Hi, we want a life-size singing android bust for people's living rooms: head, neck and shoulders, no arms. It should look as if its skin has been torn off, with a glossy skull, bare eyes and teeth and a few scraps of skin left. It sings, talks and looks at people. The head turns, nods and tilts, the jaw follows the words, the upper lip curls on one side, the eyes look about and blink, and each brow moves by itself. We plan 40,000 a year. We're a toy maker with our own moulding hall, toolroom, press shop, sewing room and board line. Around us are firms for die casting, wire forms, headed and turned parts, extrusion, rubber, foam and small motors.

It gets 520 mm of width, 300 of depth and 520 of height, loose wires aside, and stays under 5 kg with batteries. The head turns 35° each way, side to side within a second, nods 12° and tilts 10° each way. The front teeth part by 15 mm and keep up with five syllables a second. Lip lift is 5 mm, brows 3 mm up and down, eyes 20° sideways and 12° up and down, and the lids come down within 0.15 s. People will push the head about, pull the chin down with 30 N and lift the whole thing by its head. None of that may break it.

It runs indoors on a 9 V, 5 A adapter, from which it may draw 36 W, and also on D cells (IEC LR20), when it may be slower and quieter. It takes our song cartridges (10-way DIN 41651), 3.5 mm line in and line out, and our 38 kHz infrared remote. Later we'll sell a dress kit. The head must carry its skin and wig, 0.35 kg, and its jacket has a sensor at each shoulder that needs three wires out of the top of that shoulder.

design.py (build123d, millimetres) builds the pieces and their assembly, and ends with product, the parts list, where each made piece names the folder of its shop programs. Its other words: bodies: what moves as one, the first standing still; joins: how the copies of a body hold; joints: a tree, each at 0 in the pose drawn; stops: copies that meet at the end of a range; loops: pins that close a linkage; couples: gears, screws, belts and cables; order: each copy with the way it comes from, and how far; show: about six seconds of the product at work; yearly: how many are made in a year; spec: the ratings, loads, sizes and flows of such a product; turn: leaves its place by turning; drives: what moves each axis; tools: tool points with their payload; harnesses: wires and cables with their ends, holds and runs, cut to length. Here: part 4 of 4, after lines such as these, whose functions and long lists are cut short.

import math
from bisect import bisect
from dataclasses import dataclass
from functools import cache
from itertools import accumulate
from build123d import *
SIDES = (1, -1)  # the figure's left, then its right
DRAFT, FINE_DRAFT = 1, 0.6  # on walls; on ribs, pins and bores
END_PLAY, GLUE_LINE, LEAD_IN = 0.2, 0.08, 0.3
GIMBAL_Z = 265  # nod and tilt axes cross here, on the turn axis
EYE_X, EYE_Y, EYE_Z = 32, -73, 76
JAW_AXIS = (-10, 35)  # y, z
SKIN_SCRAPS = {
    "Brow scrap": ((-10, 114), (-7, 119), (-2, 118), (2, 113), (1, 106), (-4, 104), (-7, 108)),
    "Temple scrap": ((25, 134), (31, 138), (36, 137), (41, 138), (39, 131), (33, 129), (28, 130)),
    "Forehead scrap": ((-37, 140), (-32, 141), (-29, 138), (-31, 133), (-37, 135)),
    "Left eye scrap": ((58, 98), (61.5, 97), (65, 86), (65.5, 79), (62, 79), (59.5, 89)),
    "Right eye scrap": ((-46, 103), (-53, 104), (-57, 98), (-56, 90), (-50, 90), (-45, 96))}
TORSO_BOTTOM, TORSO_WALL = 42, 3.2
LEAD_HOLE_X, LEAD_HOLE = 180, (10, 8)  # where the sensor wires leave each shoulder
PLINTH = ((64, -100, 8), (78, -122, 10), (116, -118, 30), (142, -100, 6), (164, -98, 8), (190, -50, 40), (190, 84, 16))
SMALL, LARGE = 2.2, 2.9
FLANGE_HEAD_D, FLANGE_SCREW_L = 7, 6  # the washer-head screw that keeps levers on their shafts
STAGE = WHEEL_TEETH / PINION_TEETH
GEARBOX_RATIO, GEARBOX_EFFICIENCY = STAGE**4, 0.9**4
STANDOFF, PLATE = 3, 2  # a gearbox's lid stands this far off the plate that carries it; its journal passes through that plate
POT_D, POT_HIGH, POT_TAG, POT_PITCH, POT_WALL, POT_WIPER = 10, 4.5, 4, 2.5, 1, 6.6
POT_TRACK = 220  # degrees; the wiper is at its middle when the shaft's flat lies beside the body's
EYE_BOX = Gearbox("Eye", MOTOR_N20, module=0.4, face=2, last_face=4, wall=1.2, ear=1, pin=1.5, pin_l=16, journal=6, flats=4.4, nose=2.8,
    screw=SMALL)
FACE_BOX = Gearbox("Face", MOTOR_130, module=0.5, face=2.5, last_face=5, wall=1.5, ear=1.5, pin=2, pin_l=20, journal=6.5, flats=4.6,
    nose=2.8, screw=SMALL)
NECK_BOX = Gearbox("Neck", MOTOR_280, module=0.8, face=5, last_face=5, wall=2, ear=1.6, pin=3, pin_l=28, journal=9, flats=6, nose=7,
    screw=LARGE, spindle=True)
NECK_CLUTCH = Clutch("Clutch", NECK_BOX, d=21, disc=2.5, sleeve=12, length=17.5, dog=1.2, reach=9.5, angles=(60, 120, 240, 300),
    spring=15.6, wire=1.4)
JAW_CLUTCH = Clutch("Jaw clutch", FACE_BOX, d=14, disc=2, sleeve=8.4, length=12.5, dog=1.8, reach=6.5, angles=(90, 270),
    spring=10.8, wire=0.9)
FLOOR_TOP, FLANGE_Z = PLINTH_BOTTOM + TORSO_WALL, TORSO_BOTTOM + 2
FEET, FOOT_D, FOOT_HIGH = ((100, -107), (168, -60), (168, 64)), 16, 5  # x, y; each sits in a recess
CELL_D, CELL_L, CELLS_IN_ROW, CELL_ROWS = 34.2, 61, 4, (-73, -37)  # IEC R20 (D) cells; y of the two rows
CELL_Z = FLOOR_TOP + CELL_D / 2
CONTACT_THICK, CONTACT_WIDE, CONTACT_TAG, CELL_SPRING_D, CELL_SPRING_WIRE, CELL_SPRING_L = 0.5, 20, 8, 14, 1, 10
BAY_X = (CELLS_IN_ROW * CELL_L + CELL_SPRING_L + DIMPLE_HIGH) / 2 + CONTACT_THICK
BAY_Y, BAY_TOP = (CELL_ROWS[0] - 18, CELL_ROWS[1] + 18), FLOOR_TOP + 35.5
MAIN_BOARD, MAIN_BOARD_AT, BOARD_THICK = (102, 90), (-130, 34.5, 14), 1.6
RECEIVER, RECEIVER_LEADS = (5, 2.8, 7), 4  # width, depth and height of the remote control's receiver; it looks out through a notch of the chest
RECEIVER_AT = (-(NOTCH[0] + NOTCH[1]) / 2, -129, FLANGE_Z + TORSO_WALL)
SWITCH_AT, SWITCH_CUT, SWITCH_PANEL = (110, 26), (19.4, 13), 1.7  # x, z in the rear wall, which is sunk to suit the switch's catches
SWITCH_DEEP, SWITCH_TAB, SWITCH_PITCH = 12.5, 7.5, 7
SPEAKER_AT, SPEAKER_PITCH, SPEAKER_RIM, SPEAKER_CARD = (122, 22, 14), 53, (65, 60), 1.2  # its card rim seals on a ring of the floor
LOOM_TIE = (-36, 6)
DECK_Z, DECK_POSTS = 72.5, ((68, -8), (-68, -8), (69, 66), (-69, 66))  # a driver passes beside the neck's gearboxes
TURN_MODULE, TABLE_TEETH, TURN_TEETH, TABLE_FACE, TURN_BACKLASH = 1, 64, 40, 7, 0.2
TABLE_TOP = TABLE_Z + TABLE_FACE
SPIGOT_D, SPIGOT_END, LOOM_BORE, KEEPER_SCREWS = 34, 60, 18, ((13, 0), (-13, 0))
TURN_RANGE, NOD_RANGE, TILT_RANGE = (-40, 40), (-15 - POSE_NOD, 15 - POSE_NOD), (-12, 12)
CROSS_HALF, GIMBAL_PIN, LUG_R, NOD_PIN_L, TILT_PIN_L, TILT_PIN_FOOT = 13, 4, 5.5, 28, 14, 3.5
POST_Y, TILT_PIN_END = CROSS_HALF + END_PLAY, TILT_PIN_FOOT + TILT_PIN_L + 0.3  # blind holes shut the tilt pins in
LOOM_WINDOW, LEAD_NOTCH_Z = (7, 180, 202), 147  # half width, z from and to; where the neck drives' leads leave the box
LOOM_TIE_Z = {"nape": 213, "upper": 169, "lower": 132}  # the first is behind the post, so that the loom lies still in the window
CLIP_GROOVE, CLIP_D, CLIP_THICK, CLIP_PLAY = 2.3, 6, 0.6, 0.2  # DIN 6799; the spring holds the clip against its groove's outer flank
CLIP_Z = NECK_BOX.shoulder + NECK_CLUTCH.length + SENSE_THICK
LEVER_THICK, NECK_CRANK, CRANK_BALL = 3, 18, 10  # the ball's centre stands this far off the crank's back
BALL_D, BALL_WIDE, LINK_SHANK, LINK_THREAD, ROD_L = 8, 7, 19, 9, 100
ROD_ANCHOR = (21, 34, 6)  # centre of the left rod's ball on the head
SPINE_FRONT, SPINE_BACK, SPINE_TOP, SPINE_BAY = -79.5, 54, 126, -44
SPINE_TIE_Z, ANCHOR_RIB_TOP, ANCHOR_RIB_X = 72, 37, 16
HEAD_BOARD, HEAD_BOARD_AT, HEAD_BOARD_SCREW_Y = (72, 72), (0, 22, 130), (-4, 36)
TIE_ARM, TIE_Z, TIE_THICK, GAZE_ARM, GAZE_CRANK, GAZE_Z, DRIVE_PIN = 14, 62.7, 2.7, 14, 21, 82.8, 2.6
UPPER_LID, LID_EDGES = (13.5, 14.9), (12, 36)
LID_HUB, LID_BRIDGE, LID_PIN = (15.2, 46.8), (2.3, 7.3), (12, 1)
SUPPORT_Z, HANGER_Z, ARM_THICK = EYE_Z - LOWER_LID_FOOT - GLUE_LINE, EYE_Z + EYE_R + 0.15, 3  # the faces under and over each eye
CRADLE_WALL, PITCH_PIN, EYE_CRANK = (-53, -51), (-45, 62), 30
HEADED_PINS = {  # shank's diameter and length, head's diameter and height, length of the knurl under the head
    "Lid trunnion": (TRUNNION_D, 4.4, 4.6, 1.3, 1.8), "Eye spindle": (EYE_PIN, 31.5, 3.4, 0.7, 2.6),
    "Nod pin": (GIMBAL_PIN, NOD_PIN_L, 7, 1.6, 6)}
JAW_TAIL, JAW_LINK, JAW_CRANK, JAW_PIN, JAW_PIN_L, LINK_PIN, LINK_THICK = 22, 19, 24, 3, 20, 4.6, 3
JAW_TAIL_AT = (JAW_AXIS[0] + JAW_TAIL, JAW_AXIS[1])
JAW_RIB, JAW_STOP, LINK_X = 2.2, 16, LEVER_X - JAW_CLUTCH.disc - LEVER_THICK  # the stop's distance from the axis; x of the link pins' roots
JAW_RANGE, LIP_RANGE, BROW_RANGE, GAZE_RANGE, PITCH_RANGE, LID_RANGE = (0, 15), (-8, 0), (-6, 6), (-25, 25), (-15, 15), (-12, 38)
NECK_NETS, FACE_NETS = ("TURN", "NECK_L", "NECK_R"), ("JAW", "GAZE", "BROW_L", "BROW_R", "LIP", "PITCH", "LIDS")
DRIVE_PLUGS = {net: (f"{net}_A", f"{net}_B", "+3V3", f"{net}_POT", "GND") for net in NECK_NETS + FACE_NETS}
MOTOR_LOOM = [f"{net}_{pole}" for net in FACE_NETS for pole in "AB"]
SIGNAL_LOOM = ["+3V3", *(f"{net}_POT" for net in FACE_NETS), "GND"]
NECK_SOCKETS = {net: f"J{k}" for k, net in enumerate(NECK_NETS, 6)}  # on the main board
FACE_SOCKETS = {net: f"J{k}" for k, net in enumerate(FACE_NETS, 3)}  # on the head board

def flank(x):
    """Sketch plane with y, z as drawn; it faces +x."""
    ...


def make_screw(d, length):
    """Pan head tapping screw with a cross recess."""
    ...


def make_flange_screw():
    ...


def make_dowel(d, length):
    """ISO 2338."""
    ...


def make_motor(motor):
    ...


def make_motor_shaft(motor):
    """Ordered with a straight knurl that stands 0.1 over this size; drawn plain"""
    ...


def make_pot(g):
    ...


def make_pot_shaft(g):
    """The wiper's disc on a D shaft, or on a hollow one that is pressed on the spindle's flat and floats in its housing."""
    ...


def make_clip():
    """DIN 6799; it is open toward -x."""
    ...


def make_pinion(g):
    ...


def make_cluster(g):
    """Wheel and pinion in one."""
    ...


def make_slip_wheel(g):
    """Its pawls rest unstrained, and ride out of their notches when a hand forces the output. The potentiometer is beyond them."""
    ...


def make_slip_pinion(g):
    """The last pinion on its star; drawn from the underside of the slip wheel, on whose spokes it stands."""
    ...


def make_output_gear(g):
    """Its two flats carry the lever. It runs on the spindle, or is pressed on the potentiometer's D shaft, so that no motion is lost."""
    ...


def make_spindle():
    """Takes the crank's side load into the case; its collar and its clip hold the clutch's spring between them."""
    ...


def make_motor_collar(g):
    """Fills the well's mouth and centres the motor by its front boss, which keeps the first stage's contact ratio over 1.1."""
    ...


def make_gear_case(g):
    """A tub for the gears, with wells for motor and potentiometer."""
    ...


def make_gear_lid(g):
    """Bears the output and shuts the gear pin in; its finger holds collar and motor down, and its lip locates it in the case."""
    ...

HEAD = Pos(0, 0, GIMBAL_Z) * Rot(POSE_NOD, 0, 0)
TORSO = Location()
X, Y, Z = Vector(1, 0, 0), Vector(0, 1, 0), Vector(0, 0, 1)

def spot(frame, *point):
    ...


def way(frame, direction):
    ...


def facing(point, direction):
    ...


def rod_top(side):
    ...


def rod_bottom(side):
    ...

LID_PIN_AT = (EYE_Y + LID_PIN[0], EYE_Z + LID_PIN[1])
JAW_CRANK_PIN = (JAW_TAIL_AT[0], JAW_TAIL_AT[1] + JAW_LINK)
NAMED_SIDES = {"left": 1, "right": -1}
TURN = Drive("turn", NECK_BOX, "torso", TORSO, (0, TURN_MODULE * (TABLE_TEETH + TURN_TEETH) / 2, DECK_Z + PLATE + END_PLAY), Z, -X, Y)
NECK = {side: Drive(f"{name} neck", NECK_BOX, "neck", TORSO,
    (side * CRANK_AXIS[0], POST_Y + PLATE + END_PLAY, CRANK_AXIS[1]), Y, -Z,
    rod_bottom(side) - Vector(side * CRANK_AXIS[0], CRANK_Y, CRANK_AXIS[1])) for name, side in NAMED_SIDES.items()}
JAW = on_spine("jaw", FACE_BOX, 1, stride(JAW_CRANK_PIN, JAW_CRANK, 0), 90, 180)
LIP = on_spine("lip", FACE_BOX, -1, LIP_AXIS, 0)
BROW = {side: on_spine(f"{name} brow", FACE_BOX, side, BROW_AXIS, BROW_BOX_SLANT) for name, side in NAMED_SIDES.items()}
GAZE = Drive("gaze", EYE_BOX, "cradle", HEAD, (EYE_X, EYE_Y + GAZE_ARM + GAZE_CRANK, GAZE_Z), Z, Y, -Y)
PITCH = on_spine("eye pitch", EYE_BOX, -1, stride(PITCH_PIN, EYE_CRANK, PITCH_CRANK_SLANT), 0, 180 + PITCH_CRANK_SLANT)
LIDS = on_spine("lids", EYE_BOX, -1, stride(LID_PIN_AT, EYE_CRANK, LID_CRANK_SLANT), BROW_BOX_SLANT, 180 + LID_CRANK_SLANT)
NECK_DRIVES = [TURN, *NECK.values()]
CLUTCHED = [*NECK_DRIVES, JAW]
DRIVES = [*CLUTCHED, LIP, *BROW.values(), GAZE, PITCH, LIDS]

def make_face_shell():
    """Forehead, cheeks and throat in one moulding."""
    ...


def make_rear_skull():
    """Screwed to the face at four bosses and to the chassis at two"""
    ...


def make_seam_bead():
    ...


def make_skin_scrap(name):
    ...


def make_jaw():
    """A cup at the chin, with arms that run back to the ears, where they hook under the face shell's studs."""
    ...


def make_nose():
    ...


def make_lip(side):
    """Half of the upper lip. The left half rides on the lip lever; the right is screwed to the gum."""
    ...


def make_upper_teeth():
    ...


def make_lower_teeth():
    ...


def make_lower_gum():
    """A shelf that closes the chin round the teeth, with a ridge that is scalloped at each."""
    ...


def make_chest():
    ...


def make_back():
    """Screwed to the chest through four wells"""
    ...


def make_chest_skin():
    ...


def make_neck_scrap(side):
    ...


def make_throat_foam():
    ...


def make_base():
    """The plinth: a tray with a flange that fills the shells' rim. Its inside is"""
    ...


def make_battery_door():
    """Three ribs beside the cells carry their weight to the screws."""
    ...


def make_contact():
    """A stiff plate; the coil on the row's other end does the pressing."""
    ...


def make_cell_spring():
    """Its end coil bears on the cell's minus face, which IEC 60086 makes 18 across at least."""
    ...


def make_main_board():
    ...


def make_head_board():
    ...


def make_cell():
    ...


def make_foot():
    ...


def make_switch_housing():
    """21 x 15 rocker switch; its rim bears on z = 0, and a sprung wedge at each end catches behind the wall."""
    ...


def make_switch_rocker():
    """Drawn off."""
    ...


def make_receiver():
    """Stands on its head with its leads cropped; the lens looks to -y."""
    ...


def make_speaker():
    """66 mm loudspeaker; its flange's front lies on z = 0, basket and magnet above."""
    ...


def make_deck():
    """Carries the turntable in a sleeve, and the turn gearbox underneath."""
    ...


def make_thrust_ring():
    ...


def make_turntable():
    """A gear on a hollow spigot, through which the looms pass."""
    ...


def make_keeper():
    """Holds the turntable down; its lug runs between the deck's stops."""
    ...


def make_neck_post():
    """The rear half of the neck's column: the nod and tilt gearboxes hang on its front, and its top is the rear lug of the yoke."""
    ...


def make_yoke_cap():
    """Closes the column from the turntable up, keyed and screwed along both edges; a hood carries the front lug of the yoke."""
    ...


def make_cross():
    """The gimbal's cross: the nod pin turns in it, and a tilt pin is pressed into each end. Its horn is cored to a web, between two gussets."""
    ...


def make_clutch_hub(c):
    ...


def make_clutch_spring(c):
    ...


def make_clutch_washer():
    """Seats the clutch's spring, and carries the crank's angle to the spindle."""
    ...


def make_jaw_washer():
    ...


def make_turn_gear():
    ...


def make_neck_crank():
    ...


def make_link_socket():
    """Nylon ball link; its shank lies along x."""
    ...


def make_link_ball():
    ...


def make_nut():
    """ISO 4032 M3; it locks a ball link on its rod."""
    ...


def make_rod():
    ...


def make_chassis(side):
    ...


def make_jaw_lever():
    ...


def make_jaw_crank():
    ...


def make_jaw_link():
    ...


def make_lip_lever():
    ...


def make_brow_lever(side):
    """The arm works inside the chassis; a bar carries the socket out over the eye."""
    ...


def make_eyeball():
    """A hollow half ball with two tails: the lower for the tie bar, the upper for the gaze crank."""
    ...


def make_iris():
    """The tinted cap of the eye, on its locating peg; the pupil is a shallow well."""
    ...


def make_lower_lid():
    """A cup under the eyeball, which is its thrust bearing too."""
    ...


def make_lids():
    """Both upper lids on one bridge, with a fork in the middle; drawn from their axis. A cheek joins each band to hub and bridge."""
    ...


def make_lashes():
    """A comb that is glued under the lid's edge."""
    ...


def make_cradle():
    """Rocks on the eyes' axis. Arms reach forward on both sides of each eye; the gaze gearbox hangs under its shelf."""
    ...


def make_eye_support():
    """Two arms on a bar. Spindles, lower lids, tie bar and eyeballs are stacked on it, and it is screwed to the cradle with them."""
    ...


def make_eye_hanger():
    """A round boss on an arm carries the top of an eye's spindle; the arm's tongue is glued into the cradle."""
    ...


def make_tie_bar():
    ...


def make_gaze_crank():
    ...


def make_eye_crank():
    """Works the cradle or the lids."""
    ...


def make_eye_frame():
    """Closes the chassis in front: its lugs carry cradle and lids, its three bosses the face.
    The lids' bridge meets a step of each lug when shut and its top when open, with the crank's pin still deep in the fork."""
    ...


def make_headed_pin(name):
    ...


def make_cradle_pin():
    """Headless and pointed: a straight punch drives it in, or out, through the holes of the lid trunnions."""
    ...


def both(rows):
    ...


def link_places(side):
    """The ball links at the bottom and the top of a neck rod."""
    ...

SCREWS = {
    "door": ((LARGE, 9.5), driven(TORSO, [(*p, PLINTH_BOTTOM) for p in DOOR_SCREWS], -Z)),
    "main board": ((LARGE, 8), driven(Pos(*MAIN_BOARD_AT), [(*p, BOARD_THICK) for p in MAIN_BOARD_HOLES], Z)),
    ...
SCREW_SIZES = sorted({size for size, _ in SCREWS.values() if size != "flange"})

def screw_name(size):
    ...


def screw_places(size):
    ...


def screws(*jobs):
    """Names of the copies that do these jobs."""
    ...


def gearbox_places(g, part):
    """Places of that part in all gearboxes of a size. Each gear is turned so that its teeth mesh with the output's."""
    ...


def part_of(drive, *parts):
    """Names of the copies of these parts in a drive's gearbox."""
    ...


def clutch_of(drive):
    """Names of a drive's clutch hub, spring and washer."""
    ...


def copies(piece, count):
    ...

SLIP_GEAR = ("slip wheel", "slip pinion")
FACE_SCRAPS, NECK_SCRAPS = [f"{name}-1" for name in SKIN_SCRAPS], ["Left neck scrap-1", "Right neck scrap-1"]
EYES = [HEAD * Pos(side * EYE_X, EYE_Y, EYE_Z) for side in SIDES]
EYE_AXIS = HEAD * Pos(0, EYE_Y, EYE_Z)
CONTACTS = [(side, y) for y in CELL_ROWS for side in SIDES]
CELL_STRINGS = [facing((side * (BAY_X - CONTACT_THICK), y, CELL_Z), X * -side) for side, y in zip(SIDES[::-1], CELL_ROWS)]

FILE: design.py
SWITCH_PLACE = Plane((SWITCH_AT[0], PLINTH[-1][1] - (FLANGE_Z - SWITCH_AT[1]) * math.tan(math.radians(DRAFT)), SWITCH_AT[1]), X,
    Y.rotate(Axis.X, -DRAFT)).offset(SWITCH_PANEL - TORSO_WALL).location


# ---- Bodies, joints and gearing
def hinge(name, on, moves, frame, at, axis, span=None):
    return {"name": name, "type": "hinge", "on": on, "moves": moves, "at": spot(frame, *at), "axis": way(frame, axis),
        **({"range": span} if span else {})}


def rating(joint, drive, stage, motors=1, **more):
    """What a drive gives at its joint, through the gearbox and a last stage of this ratio; the bridge's current limit sets the peak."""
    motor, ratio = drive.box.motor, GEARBOX_RATIO * stage
    gain = motors * ratio * GEARBOX_EFFICIENCY
    return {"joint": joint, "by": part_of(drive, "motor", "motor shaft"), "rated": round(motor.torque * gain, 3),
        "peak": round(motor.peak * gain, 3), "speed": round(6 * motor.rpm / ratio), **more}


bodies = {  # the two halves of a clutch or a slip gear count as one body, though they slip under overload
    "torso": [],
    "rocker": ["Switch rocker-1"],
    "neck": ["Turntable-1", "Keeper-1", "Neck post-1", "Yoke cap-1", *screws("post", "keeper", "cap")],
    "cross": ["Gimbal cross-1", *copies("Tilt pin", 2)],
    "head": [
        "Chassis left-1", "Chassis right-1", "Eye frame-1", "Face shell-1", "Rear skull-1", "Seam bead-1", *FACE_SCRAPS,
        "Nose-1", "Lip right-1", "Upper teeth-1", "Head board-1", "Nod pin-1", "Jaw pin-1", "Cradle pin-1", "Link ball-2", "Link ball-4",
        *screws("spine", "nod stops", "lip right", "rod tops", "skull", "face", "eye frame", "head board", "upper teeth")],
    "jaw": ["Jaw lever-1", "Jaw-1", "Lower teeth-1", "Lower gum-1", *screws("lower teeth", "chin", "link foot")],
    "jaw link": ["Jaw link-1"],
    "jaw crank": ["Jaw crank-1", *clutch_of(JAW), *screws("link top", "jaw clutch")],
    "lip": ["Lip lever-1", "Lip left-1", *screws("lip")],
    "left brow": ["Brow lever left-1"],
    "right brow": ["Brow lever right-1"],
    "cradle": ["Eye cradle-1", "Eye support-1", *copies("Eye hanger", 2), *copies("Lower lid", 2), *copies("Eye spindle", 2),
        *copies("Lid trunnion", 2), *screws("eye support")],
    "left eye": ["Eyeball-1", "Iris-1"],
    "right eye": ["Eyeball-2", "Iris-2"],
    "tie bar": ["Tie bar-1"],
    "lids": ["Upper lids-1", *copies("Lashes", 2)],
    "gaze crank": ["Gaze crank-1"],
    "eye pitch crank": ["Eye crank-1"],
    "lids crank": ["Eye crank-2"],
    "turn crank": ["Turn gear-1"],
}
joints = [
    hinge("power", "torso", "rocker", SWITCH_PLACE, (0, 0, 1), Y, (0, 20)),
    hinge("turn", "torso", "neck", TORSO, (0, 0, DECK_Z), Z, TURN_RANGE),
    hinge("tilt", "neck", "cross", TORSO, (0, 0, GIMBAL_Z), Y, TILT_RANGE),
    hinge("nod", "cross", "head", HEAD, (0, 0, 0), X, NOD_RANGE),
    hinge("jaw", "head", "jaw", HEAD, (0, *JAW_AXIS), X, JAW_RANGE),
    hinge("jaw link", "jaw", "jaw link", HEAD, (2.5, *JAW_TAIL_AT), X),
    hinge("eye pitch", "head", "cradle", EYE_AXIS, (0, 0, 0), X, PITCH_RANGE),
    hinge("lids", "head", "lids", EYE_AXIS, (0, 0, 0), X, LID_RANGE),
    hinge("gaze", "cradle", "left eye", EYES[0], (0, 0, 0), Z, GAZE_RANGE),
    hinge("right eye", "cradle", "right eye", EYES[1], (0, 0, 0), Z),
    hinge("tie bar", "left eye", "tie bar", EYES[0], (0, TIE_ARM, TIE_Z + TIE_THICK + 1 - EYE_Z), Z),
]
loops = [
    {"between": ["jaw link", "jaw crank"], "at": spot(HEAD, 2.5, *JAW_CRANK_PIN), "axis": X},
    {"between": ["tie bar", "right eye"], "at": spot(EYES[1], 0, TIE_ARM, TIE_Z + TIE_THICK + 1 - EYE_Z), "axis": way(HEAD, Z)},
    {"type": "slot", "between": ["left eye", "gaze crank"], "at": spot(GAZE.hub, GAZE_CRANK, 0, -1), "axis": way(HEAD, Z),
        "along": way(HEAD, Y)},
    {"type": "slot", "between": ["cradle", "eye pitch crank"], "at": spot(HEAD, 0, *PITCH_PIN), "axis": X, "along": way(HEAD, Y)},
    {"type": "slot", "between": ["lids", "lids crank"], "at": spot(HEAD, 0, *LID_PIN_AT), "axis": X, "along": way(HEAD, Y)},
]
couples = [{"follows": "turn crank", "drive": "turn", "ratio": -TABLE_TEETH / TURN_TEETH, "between": ["Turn gear-1", "Turntable-1"]}]
joins = [
    *([f"Foot-{k}", "Base-1", "glue"] for k in range(1, 7)),
    *([contact, "Base-1", "glue"] for contact in copies("Cell contact", 4)),
    ["Cell spring-1", "Cell contact-2", "solder"], ["Cell spring-2", "Cell contact-3", "solder"],
    ["Power switch-1", "Base-1", "snap"],
    *([pin, "Gimbal cross-1", "press"] for pin in copies("Tilt pin", 2)),
    ["Nod pin-1", "Chassis left-1", "press"], ["Jaw pin-1", "Chassis left-1", "press"], ["Cradle pin-1", "Eye frame-1", "press"],
    ["Lower gum-1", "Jaw-1", "glue"], ["Remote receiver-1", "Base-1", "glue"],
    *([piece, "Face shell-1", "glue"] for piece in ("Nose-1", *FACE_SCRAPS, "Seam bead-1")),
    *([piece, "Chest-1", "glue"] for piece in ("Chest skin-1", "Throat foam-1", *NECK_SCRAPS)),
]
for k, (name, side) in enumerate(NAMED_SIDES.items(), 1):
    bodies[f"{name} neck crank"] = [f"Neck crank-{k}", f"Link ball-{2 * k - 1}", *screws(f"{name} neck ball")]
    bodies[f"{name} rod"] = [f"Neck rod-{k}", *(f"{piece}-{n}" for piece in ("Link socket", "Lock nut") for n in (2 * k - 1, 2 * k))]
    joints.append({"name": f"{name} rod", "type": "ball", "on": "head", "moves": f"{name} rod", "at": rod_top(side),
        "axis": (rod_top(side) - rod_bottom(side)).normalized()})
    loops.append({"type": "ball", "between": [f"{name} rod", f"{name} neck crank"], "at": rod_bottom(side), "axis": Y})
    joins += [[f"Iris-{k}", f"Eyeball-{k}", "glue"], [f"Lashes-{k}", "Upper lids-1", "glue"],
        [f"Lower lid-{k}", "Eye support-1", "glue"], [f"Eye hanger-{k}", "Eye cradle-1", "glue"]]
    joins += [[f"Lid trunnion-{k}", "Eye cradle-1", "press"], [f"Eye spindle-{k}", "Eye support-1", "press"]]

DIRECT = {LIP: LIP_RANGE, BROW[1]: BROW_RANGE, BROW[-1]: BROW_RANGE}  # levers that sit on their gearbox's output
for drive in DRIVES:
    g, output = drive.box, drive.name if drive in DIRECT else f"{drive.name} crank"
    sense = Z * math.copysign(1, sum(drive.out))
    bodies[drive.on] += [*part_of(drive, "gear case", "gear lid", "motor", "motor collar", "potentiometer", "gear pin"),
        *screws(f"{drive.name} lid", f"{drive.name} mount")]
    bodies[output] += [*part_of(drive, "output gear", "potentiometer shaft"), *screws(f"{drive.name} lever")]
    if g.spindle:
        bodies[output] += [*clutch_of(drive), *part_of(drive, "spindle", "spindle clip")]
        joins += [[*part_of(drive, "spindle"), hub, "press"] for hub in (clutch_of(drive)[2], *part_of(drive, "potentiometer shaft"))]
    else:
        joins.append([*part_of(drive, "potentiometer shaft", "output gear"), "press"])
    joints.append(hinge(output, drive.on, output, drive.place, (0, 0, g.lid_top), sense, DIRECT.get(drive)))
    joins += [[*part_of(drive, *pair), "press"] for pair in (("pinion", "motor shaft"), ("gear pin", "gear case"))]
    joins.append([*part_of(drive, "potentiometer", "gear case"), "glue"])
    pinions, wheels = part_of(drive, "pinion", "cluster gear", "slip pinion"), part_of(drive, "cluster gear", "slip wheel", "output gear")
    shafts = [f"{drive.name} rotor", *(f"{drive.name} gear {k}" for k in (1, 2, 3)), output]
    for k, x in ((3, 1), (2, 0), (1, 1), (0, 2)):
        bodies[shafts[k]] = sorted({wheels[k - 1], pinions[k]}) if k else part_of(drive, "motor shaft", "pinion")
        joints.append(hinge(shafts[k], drive.on, shafts[k], drive.place, (x * g.centres, 0, k * g.storey), sense))
        couples.append({"follows": shafts[k], "drive": shafts[k + 1], "ratio": -STAGE, "between": [pinions[k], wheels[k]]})


# ---- Order of assembly
def put(names, direction=None, travel=20, frame=TORSO):
    step = {"put": [names] if isinstance(names, str) else names}
    return step if direction is None else {**step, "from": way(frame, direction.normalized()), "travel": travel}


def fasten(job, travel=20):
    return put(screws(job), Z, travel, SCREWS[job][1][0])


def group(name, *steps):
    return {"group": name, "steps": list(steps)}


def gearbox_steps(drive):
    """Loads a gearbox from above, closes it, and screws it to its plate."""
    motor = group(f"{drive.name} motor", put(part_of(drive, "motor", "motor shaft")),
        *(put(name, Z, 12, drive.place) for name in part_of(drive, "motor collar", "pinion")))
    pot, closed = part_of(drive, "potentiometer", "potentiometer shaft"), [fasten(f"{drive.name} lid")]
    loaded = [f"@{drive.name} motor", *part_of(drive, "gear pin", "cluster gear", *SLIP_GEAR, "output gear", "gear lid")]
    if drive.box.spindle:
        loaded.insert(4, part_of(drive, "spindle"))
        closed.append(put(pot, -Z, 40, drive.place))
    else:
        loaded.insert(1, pot)
    steps = [put(part_of(drive, "gear case")), motor, *(put(names, Z, 65, drive.place) for names in loaded), *closed]
    return [group(f"{drive.name} gearbox", *steps), put(f"@{drive.name} gearbox", -Z, 40, drive.place), fasten(f"{drive.name} mount", 60)]


def drive_steps(drive, lever):
    if drive not in CLUTCHED:
        return [*gearbox_steps(drive), put(lever, Z, 30, drive.place), fasten(f"{drive.name} lever")]
    hub, spring, washer = clutch_of(drive)
    lock = fasten("jaw clutch") if drive is JAW else put(part_of(drive, "spindle clip"), X, 10, drive.hub)
    return [*gearbox_steps(drive), *(put(name, Z, 25, drive.place) for name in (hub, lever, spring, washer)), lock]


def rod_steps(k, side):
    up = rod_top(side) - rod_bottom(side)
    links = [put(names, direction) for n, direction in ((2 * k - 1, -up), (2 * k, up))
        for names in (f"Lock nut-{n}", [f"Link socket-{n}", f"Link ball-{n}"])]
    return [group(f"rod {k}", put(f"Neck rod-{k}"), *links), put(f"@rod {k}", X * side + Y * 6, 30), fasten(f"{NECK[side].name} ball"),
        put(screws("rod tops")[k - 1], X * side)]


neck_steps = group(
    "neck",
    put("Neck deck-1"), put("Thrust ring-1", Z), put("Turntable-1", Z), put("Keeper-1", -Z), fasten("keeper"),
    *drive_steps(TURN, "Turn gear-1"),
    put("Neck post-1", Z), fasten("post"),
    *drive_steps(NECK[1], "Neck crank-1"), *drive_steps(NECK[-1], "Neck crank-2"),
    group("cross", put("Gimbal cross-1"), put("Tilt pin-1", Y), put("Tilt pin-2", -Y)), put("@cross", -Y), put("Yoke cap-1", -Y),
    fasten("cap"))
eye_steps = group(
    "eyes",
    put("Eye cradle-1"), put(copies("Eye hanger", 2), -Y, 30, HEAD),
    {"put": ["Gaze crank-1"], "path": [way(HEAD, Y * -40)]}, *gearbox_steps(GAZE), fasten("gaze lever"),
    group("lids", put("Upper lids-1"), put(copies("Lashes", 2), -Z, 10, HEAD)), put("@lids", -Y, 30, HEAD),
    put("Eye frame-1", -Y, 20, HEAD), put("Cradle pin-1", X, 75), put("Lid trunnion-1", X), put("Lid trunnion-2", -X),
    group("eye pair", put("Eye support-1"), put(copies("Eye spindle", 2), -Z, 35, HEAD), put(copies("Lower lid", 2), Z, 35, HEAD),
        put("Tie bar-1", Z, 35, HEAD), *(step for k in (1, 2) for step in (
            group(f"eye {k}", put(f"Eyeball-{k}"), put(f"Iris-{k}", -Y, 10, HEAD)), put(f"@eye {k}", Z, 35, HEAD)))),
    put("@eye pair", -Z, 55, HEAD), fasten("eye support"))
head_steps = group(
    "head",
    put("Chassis left-1"), *drive_steps(BROW[1], "Brow lever left-1"), *drive_steps(JAW, "Jaw crank-1"),
    put("Jaw pin-1", -X), put("Jaw lever-1", -X), put("Jaw link-1", -X), fasten("link top"), fasten("link foot"),
    group("right half", put("Chassis right-1"), *drive_steps(BROW[-1], "Brow lever right-1"), *drive_steps(LIP, "Lip lever-1"),
        *drive_steps(PITCH, "Eye crank-1"), *drive_steps(LIDS, "Eye crank-2")),
    put("@right half", -X), fasten("spine"), fasten("nod stops"),
    # under the brows, then its forks over the crank pins
    eye_steps, {"put": ["@eyes"], "path": [way(HEAD, move) for move in (Y * -9, Z * -4, Y * -90)]}, fasten("eye frame"),
    put("Lip left-1", -Y, 20, HEAD), fasten("lip"),
    group("palate", put("Upper teeth-1"), put("Lip right-1", Z, 20, HEAD), fasten("lip right")), put("@palate", -Y, 40, HEAD),
    fasten("upper teeth"), put("Head board-1", Z, 20, HEAD), fasten("head board"))
order = [
    put("Base-1"), put(copies("Foot", 6), -Z), put(["Cell contact-1", "Cell contact-4"], -Z, 50),
    *(step for k in (1, 2) for step in (group(f"spring contact {k}", put(f"Cell contact-{k + 1}"),
        put(f"Cell spring-{k}", Z, 10, CELL_STRINGS[k - 1])), put(f"@spring contact {k}", -Z, 50))),
    put(["Power switch-1", "Switch rocker-1"], Z, 25, SWITCH_PLACE), put("Speaker-1", Z, 40), fasten("speaker"),
    put("Remote receiver-1", Z), put("Main board-1", Z, 40), fasten("main board"),
    neck_steps, put("@neck", Z, 70), fasten("deck"), head_steps, put("@head", Z, 60), put("Nod pin-1", X, 30), *rod_steps(1, 1),
    *rod_steps(2, -1),
    group("face", put("Face shell-1"), put(["Nose-1", *FACE_SCRAPS], -Y, 15, HEAD), put("Seam bead-1", Y, 10, HEAD)),
    put("@face", -Y, 120, HEAD), fasten("face"),
    group("jaw", put("Jaw-1"), put("Lower teeth-1", Z, 20, HEAD), fasten("lower teeth"), put("Lower gum-1", Z, 20, HEAD)),
    {"put": ["@jaw"], "path": [way(HEAD, move) for move in (Z * -5, Y * -90 - Z * 20)]}, fasten("chin"),
    put("Rear skull-1", Y, 100, HEAD), fasten("skull", 80),
    put("Chest-1", -Y, 150), put("Back-1", Y, 150), fasten("back", 130), fasten("tabs"), put("Chest skin-1", -Y),
    put("Throat foam-1", Z * 0.1 - Y, 40), put(NECK_SCRAPS, Z),
    *(put(cell, -Z, 45) for cell in copies("D cell", 2 * CELLS_IN_ROW)), put("Battery door-1", -Z), fasten("door"),
]


# ---- Wiring
# Rails: 9 V 5 A from the adapter's jack through a 4 A polyfuse, or 12 V from eight D cells through a 3 A polyfuse at their plug;
#   then through the rocker switch, which cuts all drives. A diode behind the fuses shorts a reversed supply.
#   6 V 5 A from the step-down converter feeds the bridges and the amplifier: 3.7 A rated, 5.3 A in peaks, of the 6.3 at which it limits.
#   3.3 V 0.1 A feeds controller, memory, potentiometers and sensors. It is taken ahead of the converter, which stops under 6.3 V.
#   Full speed and volume need the adapter. When the supply sags as cells do, the controller lowers the bridges' limits and duty
#   to two thirds and halves the sound's power: 14 W at most, which the cells give down to 1.2 V each.
# Each motor has half of a DRV8848 (1 A, 2 A peak), chopped at 0.83, 0.32 or 0.13 A by its size, and each potentiometer an analogue input:
#   turn by the Turn lead; nod and tilt by the Neck loom; the seven face drives by their own leads, the head board and the Neck loom.
# The jacket's infrared sensors reach two inputs by the shoulder leads; the amplifier reaches the speaker by the Speaker lead.
# Mode, song, pause and volume come from the remote control by the Receiver lead. Remote, adapter and cartridges are accessories.
NET_DRIVES = dict(zip(NECK_NETS + FACE_NETS, (TURN, NECK[1], NECK[-1], JAW, GAZE, BROW[1], BROW[-1], LIP, PITCH, LIDS)))
MOTOR_WIRES, POT_WIRES = ("AWG26 red", "AWG26 black"), ("AWG28 violet", "AWG28 blue", "AWG28 brown")
LOOM_R, LEAD_R = 3.2, 2
LEADS = {  # free lengths to the tie, on to the motor and to the potentiometer; the side of the motor's well it is tied to; the way there
    "TURN": ((135, 45, 60), Y, (-120, 0, 42), (-78, 24, 50)),
    "NECK_L": ((100, 28, 35), -X, (10, 1, LEAD_NOTCH_Z), (15, -10, 150), (15, -26, 140)),
    "NECK_R": ((100, 28, 35), -X, (-10, 1, LEAD_NOTCH_Z), (-15, -10, 150), (-15, -26, 140)),
    "JAW": ((90, 36, 45), Y, (49, 38, 126), (38, 54, 102)),
    "GAZE": ((120, 25, 29), -Y, (54, 14, 122), (56, 20, 88), (50, 2, 72)),
    "BROW_L": ((60, 36, 45), -Y, (52, -9, 136), (42, -21, 140)),
    "BROW_R": ((60, 36, 45), Y, (-52, -9, 136), (-42, -21, 140)),
    "LIP": ((148, 36, 45), Y, (-49, 39, 124), (-50, 28, 62), (-42, 10, 40)),
    "PITCH": ((110, 25, 29), Y, (-49, 25, 124), (-36, 22, 76)),
    "LIDS": ((85, 25, 29), Y, (-49, 10, 124), (-36, 8, 98))}


def socket(board, reference):
    return {"board": f"{board} board-1", "ref": reference}


def soldered(copy, place, at, out, row=Y, pitch=POT_PITCH):
    return {"on": copy, "by": "solder", "at": spot(place, *at), "out": way(place, out), "row": way(place, row), "pitch": pitch}


def dab(copy, at, along):
    return {"by": "glue", "on": copy, "at": at, "along": along}


def bench_step(drive):
    """The last piece that goes into a gearbox before it is mounted."""
    return part_of(drive, "potentiometer" if drive.box.spindle else "gear lid")[0]


def drive_lead(net, start=None):
    """Five wires, soldered to a gearbox on the bench and tied round its motor's well, where they fork; they are plugged in later."""
    drive, ((trunk, to_motor, to_pot), side, *route) = NET_DRIVES[net], LEADS[net]
    g, (motor, pot, case) = drive.box, part_of(drive, "motor", "potentiometer", "gear case")
    flat, round_side = (size / 2 + g.wall + LEAD_R for size in (g.motor.flats, g.motor.d))
    beside = Vector(2 * g.centres + side.X * flat, side.Y * round_side, 0.7 * g.well)
    tie = {"tie": case, "at": spot(drive.place, *beside), "along": way(drive.place, -Z)}
    points = [*(spot(drive.frame, *p) for p in route), spot(drive.place, *(beside + side * 5 + Z * 9))]
    tail = spot(drive.place, beside.X - LEAD_R, beside.Y, g.well)
    corner = spot(drive.place, 2 * g.centres - flat, beside.Y / 2, g.well - g.motor.tabs)
    bench = {"after": bench_step(drive)}
    plug, fork_name, tags, track = (f"{net.lower()}_{end}" for end in ("plug", "fork", "motor", "pot"))
    nets = DRIVE_PLUGS[net]
    return {
        "ends": {
            plug: {**(socket("Main", NECK_SOCKETS[net]) if net in NECK_NETS else socket("Head", FACE_SOCKETS[net])),
                "keyed": "by the colour of the housing", "after": "Nod pin-1" if net in NECK_NETS else "Head board-1"},
            tags: soldered(motor, drive.place, (2 * g.centres, 0, g.well - g.motor.tabs), -X, pitch=2 * g.tag_y) | bench,
            track: soldered(pot, drive.place, (g.tag_x, 0, g.pot_top - POT_HIGH - POT_TAG), -Z) | bench},
        "holds": {fork_name: tie | bench},
        "runs": [[start or plug, trunk, *points, fork_name], [fork_name, to_motor, tail, corner, tags], [fork_name, to_pot, track]],
        "wires": [
            *([nets[k], f"{plug}.{k + 1}", f"{tags}.{k + 1}", wire, g.motor.limit] for k, wire in enumerate(MOTOR_WIRES)),
            *([nets[k + 2], f"{plug}.{k + 3}", f"{track}.{k + 1}", wire, 0.001] for k, wire in enumerate(POT_WIRES))]}


def neck_loom():
    """From the head board down the back of the chassis, in a sleeved loop behind the gimbal, down the column and through the turntable.
    It is tied into the post before the cap closes it, and plugged in once the head is on."""
    later, behind = {"after": "Nod pin-1"}, {"nape": POST_Y + PLATE + LOOM_R}
    plugs = {"head_motors": ("Head", "J1"), "head_sensors": ("Head", "J2"), "main_motors": ("Main", "J4"), "main_sensors": ("Main", "J5")}
    loom = {
        "ends": {name: socket(*plug) | later for name, plug in plugs.items()},
        "holds": {
            "spine": {"tie": "Chassis left-1", "at": spot(HEAD, 0, SPINE_BACK + LOOM_R, SPINE_TIE_Z), "along": way(HEAD, -Z)} | later,
            **{name: {"tie": "Neck post-1", "at": (0, behind.get(name, POST_Y - LOOM_R), z), "along": -Z} for name, z in LOOM_TIE_Z.items()},
            "base": {"tie": "Base-1", "at": (*LOOM_TIE, FLOOR_TOP + LOOM_R), "along": -X} | later},
        "runs": [
            ["head_motors", 75, spot(HEAD, -9, 70, 120), "spine"],
            ["head_sensors", 75, spot(HEAD, 13, 70, 120), "spine"],
            {"via": ["spine", 155, spot(HEAD, 0, 59, 32), spot(HEAD, 0, 46, -8), (0, 26, 236), "nape"], "cover": "braid"},
            {"via": ["nape", 46, (0, POST_Y + PLATE / 2, sum(LOOM_WINDOW[1:]) / 2), "upper"], "cover": "braid"},
            ["upper", LOOM_TIE_Z["upper"] - LOOM_TIE_Z["lower"], "lower"],
            ["lower", 152, (0, 0, TABLE_TOP), (0, 0, SPIGOT_END - 4), (-8, 3, 22), "base"],
            ["base", 108, (-72, 14, 40), (-82, 40, 46), "main_motors"],
            ["base", 80, (-76, 8, 40), "main_sensors"]],
        "wires": [
            *([net, f"main_motors.{k + 1}", f"head_motors.{k + 1}", MOTOR_WIRES[k % 2], NET_DRIVES[net[:-2]].box.motor.limit]
                for k, net in enumerate(MOTOR_LOOM)),
            *([net, f"main_sensors.{k + 1}", f"head_sensors.{k + 1}", POT_WIRES[{"+3V3": 0, "GND": 2}.get(net, 1)], 0.005]
                for k, net in enumerate(SIGNAL_LOOM))]}
    for net, length in (("NECK_L", 105), ("NECK_R", 90)):
        lead = drive_lead(net, "lower")
        loom = {key: part | lead[key] if isinstance(part, dict) else part + lead[key] for key, part in loom.items()}
        loom["runs"].append(["base", length, (-88, -3, 38), f"{net.lower()}_plug"])
    return loom


def cell_tag(k):
    side, y = CONTACTS[k - 1]
    return soldered(f"Cell contact-{k}", TORSO, (side * (BAY_X - CONTACT_THICK / 2), y, BAY_TOP + CONTACT_TAG), Z)


def shoulder_lead(name, reference, signal, inside, outside, tip, holds):
    """Three wires that leave the shoulder for the jacket's sensor."""
    side = NAMED_SIDES[name]
    return {
        "name": f"{name.title()} shoulder lead", "after": "Chest-1",
        "ends": {"plug": {**socket("Main", reference), "keyed": "by the colour of the housing"},
            "jacket": {"by": "open", "at": tip, "out": Z}},
        "holds": {**holds, "flange": dab("Base-1", (side * 196, -12, ON_FLANGE), X * side),
            "notch": dab("Chest-1", (side * LEAD_HOLE_X, 1.8 - LEAD_HOLE[1], 173), Z)},
        "runs": [["plug", *inside, "flange", 146, (side * 208, -10, 70), (side * 192, -8, 126), "notch", *outside, "jacket"]],
        "wires": [[net, f"plug.{k}", f"jacket.{k}", f"AWG24 {colour}", 0.02]
            for k, (net, colour) in enumerate((("+3V3", "red"), ("GND", "black"), (signal, "blue")), 1)]}


ON_FLOOR, ON_BAY, ON_FLANGE = FLOOR_TOP + 1.6, BAY_TOP + 3.6, FLANGE_Z + TORSO_WALL + 1.6
harnesses = [
    {"name": "Cell link", "after": "Main board-1", "ends": {"a": cell_tag(1), "b": cell_tag(3)}, "runs": [["a", 50, "b"]],
        "wires": [["CELLS_MIDDLE", "a.1", "b.1", "AWG22 yellow", 3]]},
    {
        "name": "Cell lead", "after": "Main board-1",
        "ends": {"plug": socket("Main", "J2"), "plus": cell_tag(4), "minus": cell_tag(2)},
        "holds": {"fork": {"at": (-140, -10, 66), "along": (0.5, -1, 0)}},
        "runs": [["plug", 100, (-168, 42, 60), "fork"], ["fork", 40, "plus"], ["fork", 80, "minus"]],
        "wires": [["CELLS+", "plug.1", "plus.1", "AWG22 red", 3], ["CELLS-", "plug.2", "minus.1", "AWG22 black", 3]]},
    {
        "name": "Switch lead", "after": "Main board-1",
        "ends": {"plug": socket("Main", "J3"),
            "switch": soldered("Power switch-1", SWITCH_PLACE, (SWITCH_PITCH / 2, 0, -SWITCH_DEEP - SWITCH_TAB), -Z, X, SWITCH_PITCH)},
        "holds": {"right": dab("Base-1", (-45, 76, ON_FLOOR), X), "left": dab("Base-1", (30, 76, ON_FLOOR), X)},
        "runs": [["plug", 145, (-145, 60, 42), (-85, 74, 30), "right", 76, "left", 110, (70, 50, 16), (96, 50, 30), "switch"]],
        "wires": [["VIN", "plug.1", "switch.1", "AWG20 red", 4], ["+9V", "plug.3", "switch.2", "AWG20 orange", 4]]},
    {
        "name": "Speaker lead", "after": "Main board-1",
        "ends": {"plug": socket("Main", "J11"), "speaker": soldered("Speaker-1", Pos(*SPEAKER_AT), (-31, 0, 18.2), -X, Y, 6)},
        "holds": {"right": dab("Base-1", (-50, 18, ON_FLOOR), X), "left": dab("Base-1", (45, 18, ON_FLOOR), X)},
        "runs": [["plug", 110, (-130, 4, 34), (-82, 0, 24), "right", 96, "left", 60, "speaker"]],
        "wires": [["SPEAKER+", "plug.1", "speaker.1", "AWG26 white", 0.8], ["SPEAKER-", "plug.2", "speaker.2", "AWG26 grey", 0.8]]},
    {
        "name": "Receiver lead", "after": "Main board-1",
        "ends": {"plug": {**socket("Main", "J14"), "keyed": "by the colour of the housing"},
            "receiver": soldered("Remote receiver-1", Pos(*RECEIVER_AT), (0, RECEIVER[1] / 2, RECEIVER[2] + RECEIVER_LEADS), Z, -X, 2.54)},
        "holds": {"bay": dab("Base-1", (-80, -55, ON_BAY), X - Y)},
        "runs": [["plug", 145, (-116, 30, 56), (-104, -24, 64), "bay", 110, (-40, -96, 60), (-27, -116, 72), "receiver"]],
        "wires": [[net, f"plug.{k}", f"receiver.{4 - k}", f"AWG28 {colour}", 0.001]
            for k, (net, colour) in enumerate((("+3V3", "red"), ("GND", "black"), ("REMOTE", "green")), 1)]},
    *({"name": f"{NET_DRIVES[net].name.capitalize()} lead", "after": bench_step(NET_DRIVES[net]), **drive_lead(net)}
        for net in ("TURN", *FACE_NETS)),
    {"name": "Neck loom", "after": part_of(NECK[-1], "spindle clip")[0], **neck_loom()},
    shoulder_lead(
        "left", "J9", "IR_L", (95, (-130, -22, 56), "right", 100, "middle", 100, "left", 100, (128, -22, 54), (170, -12, 52)),
        (180, (172, -3, 196), (184, 0, 192), (188, -10, 178), (198, 0, 186), (226, 0, 170)), (244, 0, 110),
        {name: dab("Base-1", (x, -30, ON_BAY), X) for name, x in (("right", -90), ("middle", 9), ("left", 108))}),
    shoulder_lead("right", "J10", "IR_R", (52, (-172, -9, 47)),
        (212, (-190, -4, 188), (-218, -8, 184), (-259, -22, 136), (-278, -30, 112)), (-258, -45, 56), {}),
]


# ---- The product
ACETAL = "acetal (POM)"
PINK, TAN, SKIN, BLACK, GREY, CREAM, WHITE = (f"{colour} plastic"
    for colour in ("#e8929a", "#b98a62", "#dba988", "#18181a", "#3a3638", "#e6dfc6", "#f2f2f0"))


def made(material, finish, *names):
    return {name: {"folder": name.lower().replace(" ", "_"), "material": material, "finish": finish} for name in names}


def gearbox_pieces(g):
    pot = (f"servo potentiometer 5k linear, 10 mm with a flat, {g.pin} mm {'hollow ' * g.spindle}D shaft, "
        f"{POT_TRACK} degree track centred on the flats")
    return {
        **made("ABS", CREAM if g is NECK_BOX else GREY, f"{g.name} gear case", f"{g.name} gear lid"),
        **made(ACETAL, WHITE, f"{g.name} pinion", f"{g.name} cluster gear", f"{g.name} output gear", f"{g.name} motor collar"),
        **made(ACETAL, WHITE, *(f"{g.name} {part}" for part in SLIP_GEAR if not g.spindle)),
        f"{g.name} motor": {"bought": g.motor.name, "material": "steel", "finish": "zinc steel", "grams": g.motor.grams},
        f"{g.name} motor shaft": {"bought": g.motor.name, "material": "steel", "finish": "steel"},
        f"{g.name} potentiometer": {"bought": pot, "finish": "#2a6a4a plastic", "grams": 1},
        f"{g.name} potentiometer shaft": {"bought": pot, "material": ACETAL if g.spindle else "steel",
            "finish": WHITE if g.spindle else "steel"},
        f"{g.name} gear pin": {"bought": f"ISO2338 {g.pin}x{g.pin_l}"}}


BALL_LINK = "nylon ball link M3 with 8 mm brass ball"
ROCKER_SWITCH = "snap-in rocker switch 21 x 15, 1-pole, 6 A"
pieces = {
    **made("ABS", PINK, "Face shell", "Rear skull", "Jaw", "Lower gum"),
    **made("ABS", TAN, "Nose", "Lip left", "Lip right", "Upper lids", "Lower lid"),

    **made("rubber", TAN, "Seam bead", *SKIN_SCRAPS),
    **made("rubber", SKIN, "Chest skin", "Left neck scrap", "Right neck scrap"),
    **made("foam", "#dfe0a0 foam", "Throat foam"),
    **made("ABS", BLACK, "Chest", "Back", "Base", "Battery door", "Chassis left", "Chassis right", "Eye frame"),
    **made("ABS", WHITE, "Upper teeth", "Lower teeth", "Eyeball", "Eye support", "Eye hanger"),
    **made("ABS", GREY, "Eye cradle"),
    **made("ABS", CREAM, "Neck deck"),
    "Iris": {"folder": "iris", "material": "acrylic", "finish": "#2f4a80 plastic", "inside": BLACK},
    **made("PA6", BLACK, "Lashes"),
    **made("PA6", CREAM, "Turntable", "Clutch hub", "Jaw clutch hub"),
    **made("PA6-GF30", BLACK, "Neck post", "Yoke cap"),
    **made("PA6-GF30", PINK, "Jaw lever"),
    **made(ACETAL, WHITE, "Thrust ring", "Keeper", "Turn gear", "Neck crank", "Gimbal cross", "Jaw crank", "Jaw link", "Lip lever"),
    **made(ACETAL, WHITE, "Brow lever left", "Brow lever right", "Tie bar", "Gaze crank", "Eye crank", "Clutch washer"),
    **gearbox_pieces(NECK_BOX),
    **gearbox_pieces(FACE_BOX),
    **gearbox_pieces(EYE_BOX),
    **made("steel DC01", "nickel", "Cell contact"),
    **made("steel DC01", "zinc steel", "Jaw clutch washer"),
    **made("cold-heading steel C10C", "nickel", *HEADED_PINS, "Cradle pin", "Neck spindle"),
    **made("spring steel", "nickel", "Cell spring"),
    **made("spring steel", "steel", "Clutch spring", "Jaw clutch spring"),
    **made("FR4", "green plastic", "Main board", "Head board"),
    "Tilt pin": {"bought": f"ISO2338 {GIMBAL_PIN}x{TILT_PIN_L}"},
    "Jaw pin": {"bought": f"ISO2338 {JAW_PIN}x{JAW_PIN_L}"},
    "Neck rod": {"bought": f"ROD M3x{ROD_L}", "finish": "blackened steel"},
    "Neck spindle clip": {"bought": f"DIN6799 {CLIP_GROOVE}"},
    "Lock nut": {"bought": "ISO4032 M3"},
    "Link socket": {"bought": BALL_LINK, "material": "PA6", "finish": BLACK, "grams": 0.6,
        "threads": [{"male": False, "d": 3, "pitch": 0.5, "from": [LINK_SHANK, 0, 0], "to": [LINK_SHANK - LINK_THREAD - 2, 0, 0]}]},
    "Link ball": {"bought": BALL_LINK, "material": "brass", "finish": "brass", "grams": 1.8},
    "D cell": {"bought": "alkaline cell LR20 (D), 1.5 V", "material": "steel", "finish": "nickel", "grams": 138},
    "Foot": {"bought": "self-adhesive rubber foot 16 x 5", "material": "rubber", "finish": "black rubber", "grams": 0.9},
    "Power switch": {"bought": ROCKER_SWITCH, "material": "pa66", "finish": BLACK, "grams": 2.8},
    "Switch rocker": {"bought": ROCKER_SWITCH, "material": "pa66", "finish": BLACK, "grams": 0.9},
    "Speaker": {"bought": "loudspeaker 66 mm square frame, 4 ohm, 5 W", "material": "steel", "finish": "zinc steel", "grams": 138},
    "Remote receiver": {"bought": "infrared receiver module TSOP38238, 38 kHz, 2.5 to 5.5 V", "finish": BLACK, "grams": 0.3},
    "Flange screw": {"bought": "washer-head tapping screw 2.2 x 6", "material": "steel", "finish": "zinc steel",
        "threads": [{"male": True, "d": SMALL, "pitch": -1, "from": [0, 0, 0], "to": [0, 0, -FLANGE_SCREW_L]}]},
    **{screw_name(size): {"bought": "TAPPING {}x{}".format(*size)} for size in SCREW_SIZES},
}

product = {
    "name": "Animatronic singing bust",
    "yearly": 40000,
    "pieces": pieces,
    "bodies": bodies,
    "joins": joins,
    "joints": joints,
    "loops": loops,
    "couples": couples,
    "stops": [
        *({"joint": "nod", "at": end, "between": ["Chassis left-1", "Gimbal cross-1"]} for end in NOD_RANGE),
        *({"joint": "tilt", "at": end, "between": ["Gimbal cross-1", "Neck post-1"]} for end in TILT_RANGE),
        {"joint": "jaw", "at": JAW_RANGE[1], "between": ["Jaw lever-1", "Chassis left-1"]}],
    "drives": [
        rating("turn", TURN, TABLE_TEETH / TURN_TEETH),
        rating("nod", NECK[1], ROD_ANCHOR[1] / NECK_CRANK, 2, **{"with": "tilt"}),
        rating("tilt", NECK[-1], ROD_ANCHOR[0] / NECK_CRANK, 2, **{"with": "nod"}),
        rating("jaw", JAW, JAW_TAIL / JAW_CRANK),
        *(rating(drive.name, drive, 1) for drive in DIRECT),
        rating("gaze", GAZE, GAZE_ARM / GAZE_CRANK),
        rating("eye pitch", PITCH, (PITCH_PIN[0] - EYE_Y) / EYE_CRANK),
        rating("lids", LIDS, LID_PIN[0] / EYE_CRANK)],
    "tools": [{"on": "Face shell-1", "at": spot(HEAD, 0, -10, 110), "payload_kg": 0.35}],
    "harnesses": harnesses,
    "order": order,
    "show": [
        {"move": {"power": 20}, "seconds": 0.2},
        {"move": {"nod": -16, "lids": -10, "left brow": -6, "right brow": -6, "gaze": 22}, "seconds": 0.8},
        {"move": {"turn": 35, "gaze": 0, "jaw": 14}, "seconds": 0.8},
        {"move": {"jaw": 1, "tilt": 9, "nod": -12, "lids": 0, "eye pitch": 10}, "seconds": 0.5},
        {"move": {"jaw": 13, "turn": 0, "tilt": 0, "gaze": -22, "eye pitch": 0}, "seconds": 0.7},
        {"move": {"jaw": 2, "turn": -35, "tilt": -9, "gaze": 0, "eye pitch": -10}, "seconds": 0.7},
        {"move": {"jaw": 12, "right brow": 4, "eye pitch": 0}, "seconds": 0.4},
        {"move": {"jaw": 0, "lip": -8, "turn": 10, "tilt": 0, "nod": -6}, "seconds": 0.9},
        {"move": {"lids": 38, "left brow": 0, "right brow": 0}, "seconds": 0.4},
        {"move": {"lids": 0, "lip": 0, "turn": 0, "nod": 0}, "seconds": 0.8}],
    "spec": {"grams": 4450, "volts": 9, "watts": 36},
}

if __name__ == "__main__":
    assembly = Compound(children=[
        TORSO * make_base(),  # Base-1
        TORSO * make_chest(),  # Chest-1
        TORSO * make_back(),  # Back-1
        TORSO * make_chest_skin(),  # Chest skin-1
        TORSO * make_neck_scrap(1),  # Left neck scrap-1
        TORSO * make_neck_scrap(-1),  # Right neck scrap-1
        TORSO * make_throat_foam(),  # Throat foam-1
        TORSO * make_battery_door(),  # Battery door-1
        *[Pos(x, y, FOOT_HIGH) * make_foot() for x, y in both(FEET)],  # Foot
        *[Plane((side * BAY_X, y, CELL_Z), Y * -side, X * -side).location * make_contact() for side, y in CONTACTS],  # Cell contact
        *[string * make_cell_spring() for string in CELL_STRINGS],  # Cell spring
        *[string * Pos(0, 0, CELL_SPRING_L + k * CELL_L) * make_cell() for string in CELL_STRINGS for k in range(CELLS_IN_ROW)],  # D cell
        SWITCH_PLACE * make_switch_housing(),  # Power switch-1
        SWITCH_PLACE * make_switch_rocker(),  # Switch rocker-1
        Pos(*SPEAKER_AT) * make_speaker(),  # Speaker-1
        Pos(*RECEIVER_AT) * make_receiver(),  # Remote receiver-1
        Pos(*MAIN_BOARD_AT) * make_main_board(),  # Main board-1
        TORSO * make_deck(),  # Neck deck-1
        Pos(0, 0, DECK_Z + PLATE) * make_thrust_ring(),  # Thrust ring-1
        TORSO * make_turntable(),  # Turntable-1
        TORSO * make_keeper(),  # Keeper-1
        TORSO * make_neck_post(),  # Neck post-1
        TORSO * make_yoke_cap(),  # Yoke cap-1
        Pos(0, 0, GIMBAL_Z) * make_cross(),  # Gimbal cross-1
        facing((NOD_PIN_L / 2, 0, GIMBAL_Z), X) * make_headed_pin("Nod pin"),  # Nod pin-1
        *[facing((0, side * TILT_PIN_FOOT, GIMBAL_Z), Y * side) * make_dowel(GIMBAL_PIN, TILT_PIN_L) for side in SIDES],  # Tilt pin
        *[drive.hub * make_clutch_hub(NECK_CLUTCH) for drive in NECK_DRIVES],  # Clutch hub
        *[drive.hub * Pos(0, 0, NECK_CLUTCH.disc + LEVER_THICK) * make_clutch_spring(NECK_CLUTCH) for drive in NECK_DRIVES],  # Clutch spring
        *[drive.hub * Pos(0, 0, NECK_CLUTCH.length) * make_clutch_washer() for drive in NECK_DRIVES],  # Clutch washer
        TURN.hub * Pos(0, 0, NECK_CLUTCH.disc) * make_turn_gear(),  # Turn gear-1
        *[drive.hub * Pos(0, 0, NECK_CLUTCH.disc) * make_neck_crank() for drive in NECK.values()],  # Neck crank
        *[link_places(side)[1] * facing((LINK_SHANK - LINK_THREAD, 0, 0), -X) * make_rod() for side in SIDES],  # Neck rod
        *[place * facing((LINK_SHANK, 0, 0), X) * make_nut() for side in SIDES for place in link_places(side)],  # Lock nut
        *[place * make_link_socket() for side in SIDES for place in link_places(side)],  # Link socket
        *[place * make_link_ball() for side in SIDES for place in (facing(rod_bottom(side), Y), facing(rod_top(side), X))],  # Link ball
        HEAD * make_chassis(1),  # Chassis left-1
        HEAD * make_chassis(-1),  # Chassis right-1
        HEAD * Pos(*HEAD_BOARD_AT) * make_head_board(),  # Head board-1
        HEAD * make_face_shell(),  # Face shell-1
        HEAD * make_rear_skull(),  # Rear skull-1
        HEAD * make_seam_bead(),  # Seam bead-1
        HEAD * make_skin_scrap("Brow scrap"),  # Brow scrap-1
        HEAD * make_skin_scrap("Temple scrap"),  # Temple scrap-1
        HEAD * make_skin_scrap("Forehead scrap"),  # Forehead scrap-1
        HEAD * make_skin_scrap("Left eye scrap"),  # Left eye scrap-1
        HEAD * make_skin_scrap("Right eye scrap"),  # Right eye scrap-1
        HEAD * make_nose(),  # Nose-1
        HEAD * make_lip(1),  # Lip left-1
        HEAD * make_lip(-1),  # Lip right-1
        HEAD * make_lip_lever(),  # Lip lever-1
        HEAD * make_upper_teeth(),  # Upper teeth-1
        HEAD * make_lower_teeth(),  # Lower teeth-1
        HEAD * make_lower_gum(),  # Lower gum-1
        HEAD * make_jaw(),  # Jaw-1
        HEAD * make_jaw_lever(),  # Jaw lever-1
        HEAD * facing((-JAW_PIN_L / 2, *JAW_AXIS), X) * make_dowel(JAW_PIN, JAW_PIN_L),  # Jaw pin-1
        HEAD * flank(LINK_X - END_PLAY - LINK_THICK).location * Pos(*JAW_TAIL_AT) * make_jaw_link(),  # Jaw link-1
        JAW.hub * Pos(0, 0, JAW_CLUTCH.disc) * make_jaw_crank(),  # Jaw crank-1
        JAW.hub * make_clutch_hub(JAW_CLUTCH),  # Jaw clutch hub-1
        JAW.hub * Pos(0, 0, JAW_CLUTCH.disc + LEVER_THICK) * make_clutch_spring(JAW_CLUTCH),  # Jaw clutch spring-1
        JAW.hub * Pos(0, 0, JAW_CLUTCH.length) * make_jaw_washer(),  # Jaw clutch washer-1
        HEAD * make_brow_lever(1),  # Brow lever left-1
        HEAD * make_brow_lever(-1),  # Brow lever right-1
        HEAD * make_eye_frame(),  # Eye frame-1
        HEAD * make_cradle(),  # Eye cradle-1
        EYE_AXIS * facing((0, 0, 0), X) * make_cradle_pin(),  # Cradle pin-1
        HEAD * make_eye_support(),  # Eye support-1
        *[eye * Pos(0, 0, HANGER_Z - EYE_Z) * make_eye_hanger() for eye in EYES],  # Eye hanger
        *[eye * make_eyeball() for eye in EYES],  # Eyeball
        *[eye * make_iris() for eye in EYES],  # Iris
        *[eye * make_lower_lid() for eye in EYES],  # Lower lid
        *[eye * facing((0, 0, SUPPORT_Z - ARM_THICK - EYE_Z), -Z) * make_headed_pin("Eye spindle") for eye in EYES],  # Eye spindle
        HEAD * Pos(0, EYE_Y + TIE_ARM, TIE_Z) * make_tie_bar(),  # Tie bar-1
        EYE_AXIS * make_lids(),  # Upper lids-1
        *[eye * Rot(-LID_EDGES[0], 0, 0) * make_lashes() for eye in EYES],  # Lashes
        *[EYE_AXIS * facing((side * (LID_HUB[1] + 2), 0, 0), X * side) * make_headed_pin("Lid trunnion") for side in SIDES],  # Lid trunnion
        GAZE.hub * make_gaze_crank(),  # Gaze crank-1
        *[drive.hub * make_eye_crank() for drive in (PITCH, LIDS)],  # Eye crank
        *[place * make_gear_case(NECK_BOX) for place in gearbox_places(NECK_BOX, "case")],  # Neck gear case
        *[place * make_gear_lid(NECK_BOX) for place in gearbox_places(NECK_BOX, "case")],  # Neck gear lid
        *[place * make_motor(NECK_BOX.motor) for place in gearbox_places(NECK_BOX, "motor")],  # Neck motor
        *[place * make_motor_shaft(NECK_BOX.motor) for place in gearbox_places(NECK_BOX, "motor")],  # Neck motor shaft
        *[place * make_motor_collar(NECK_BOX) for place in gearbox_places(NECK_BOX, "case")],  # Neck motor collar
        *[place * make_pinion(NECK_BOX) for place in gearbox_places(NECK_BOX, "pinion")],  # Neck pinion
        *[place * make_dowel(NECK_BOX.pin, NECK_BOX.pin_l) for place in gearbox_places(NECK_BOX, "pin")],  # Neck gear pin
        *[place * make_cluster(NECK_BOX) for place in gearbox_places(NECK_BOX, "cluster")],  # Neck cluster gear
        *[place * make_output_gear(NECK_BOX) for place in gearbox_places(NECK_BOX, "output")],  # Neck output gear
        *[place * make_spindle() for place in gearbox_places(NECK_BOX, "wiper")],  # Neck spindle
        *[drive.hub * Pos(0, 0, CLIP_Z - NECK_BOX.shoulder) * make_clip() for drive in NECK_DRIVES],  # Neck spindle clip
        *[place * make_pot(NECK_BOX) for place in gearbox_places(NECK_BOX, "case")],  # Neck potentiometer
        *[place * make_pot_shaft(NECK_BOX) for place in gearbox_places(NECK_BOX, "wiper")],  # Neck potentiometer shaft
        *[place * make_gear_case(FACE_BOX) for place in gearbox_places(FACE_BOX, "case")],  # Face gear case
        *[place * make_gear_lid(FACE_BOX) for place in gearbox_places(FACE_BOX, "case")],  # Face gear lid
        *[place * make_motor(FACE_BOX.motor) for place in gearbox_places(FACE_BOX, "motor")],  # Face motor
        *[place * make_motor_shaft(FACE_BOX.motor) for place in gearbox_places(FACE_BOX, "motor")],  # Face motor shaft
        *[place * make_motor_collar(FACE_BOX) for place in gearbox_places(FACE_BOX, "case")],  # Face motor collar
        *[place * make_pinion(FACE_BOX) for place in gearbox_places(FACE_BOX, "pinion")],  # Face pinion
        *[place * make_dowel(FACE_BOX.pin, FACE_BOX.pin_l) for place in gearbox_places(FACE_BOX, "pin")],  # Face gear pin
        *[place * make_cluster(FACE_BOX) for place in gearbox_places(FACE_BOX, "cluster")],  # Face cluster gear
        *[place * make_slip_wheel(FACE_BOX) for place in gearbox_places(FACE_BOX, "slip")],  # Face slip wheel
        *[place * make_slip_pinion(FACE_BOX) for place in gearbox_places(FACE_BOX, "slip")],  # Face slip pinion
        *[place * make_output_gear(FACE_BOX) for place in gearbox_places(FACE_BOX, "output")],  # Face output gear
        *[place * make_pot(FACE_BOX) for place in gearbox_places(FACE_BOX, "case")],  # Face potentiometer
        *[place * make_pot_shaft(FACE_BOX) for place in gearbox_places(FACE_BOX, "wiper")],  # Face potentiometer shaft
        *[place * make_gear_case(EYE_BOX) for place in gearbox_places(EYE_BOX, "case")],  # Eye gear case
        *[place * make_gear_lid(EYE_BOX) for place in gearbox_places(EYE_BOX, "case")],  # Eye gear lid
        *[place * make_motor(EYE_BOX.motor) for place in gearbox_places(EYE_BOX, "motor")],  # Eye motor
        *[place * make_motor_shaft(EYE_BOX.motor) for place in gearbox_places(EYE_BOX, "motor")],  # Eye motor shaft
        *[place * make_motor_collar(EYE_BOX) for place in gearbox_places(EYE_BOX, "case")],  # Eye motor collar
        *[place * make_pinion(EYE_BOX) for place in gearbox_places(EYE_BOX, "pinion")],  # Eye pinion
        *[place * make_dowel(EYE_BOX.pin, EYE_BOX.pin_l) for place in gearbox_places(EYE_BOX, "pin")],  # Eye gear pin
        *[place * make_cluster(EYE_BOX) for place in gearbox_places(EYE_BOX, "cluster")],  # Eye cluster gear
        *[place * make_slip_wheel(EYE_BOX) for place in gearbox_places(EYE_BOX, "slip")],  # Eye slip wheel
        *[place * make_slip_pinion(EYE_BOX) for place in gearbox_places(EYE_BOX, "slip")],  # Eye slip pinion
        *[place * make_output_gear(EYE_BOX) for place in gearbox_places(EYE_BOX, "output")],  # Eye output gear
        *[place * make_pot(EYE_BOX) for place in gearbox_places(EYE_BOX, "case")],  # Eye potentiometer
        *[place * make_pot_shaft(EYE_BOX) for place in gearbox_places(EYE_BOX, "wiper")],  # Eye potentiometer shaft
        *[place * make_screw(SMALL, 6.5) for place in screw_places((SMALL, 6.5))],  # Screw 2.2x6.5
        *[place * make_screw(SMALL, 8) for place in screw_places((SMALL, 8))],  # Screw 2.2x8
        *[place * make_screw(SMALL, 16) for place in screw_places((SMALL, 16))],  # Screw 2.2x16
        *[place * make_screw(LARGE, 8) for place in screw_places((LARGE, 8))],  # Screw 2.9x8
        *[place * make_screw(LARGE, 9.5) for place in screw_places((LARGE, 9.5))],  # Screw 2.9x9.5
        *[place * make_screw(LARGE, 13) for place in screw_places((LARGE, 13))],  # Screw 2.9x13
        *[place * make_screw(LARGE, 16) for place in screw_places((LARGE, 16))],  # Screw 2.9x16
        *[place * make_flange_screw() for place in screw_places("flange")],  # Flange screw
    ])
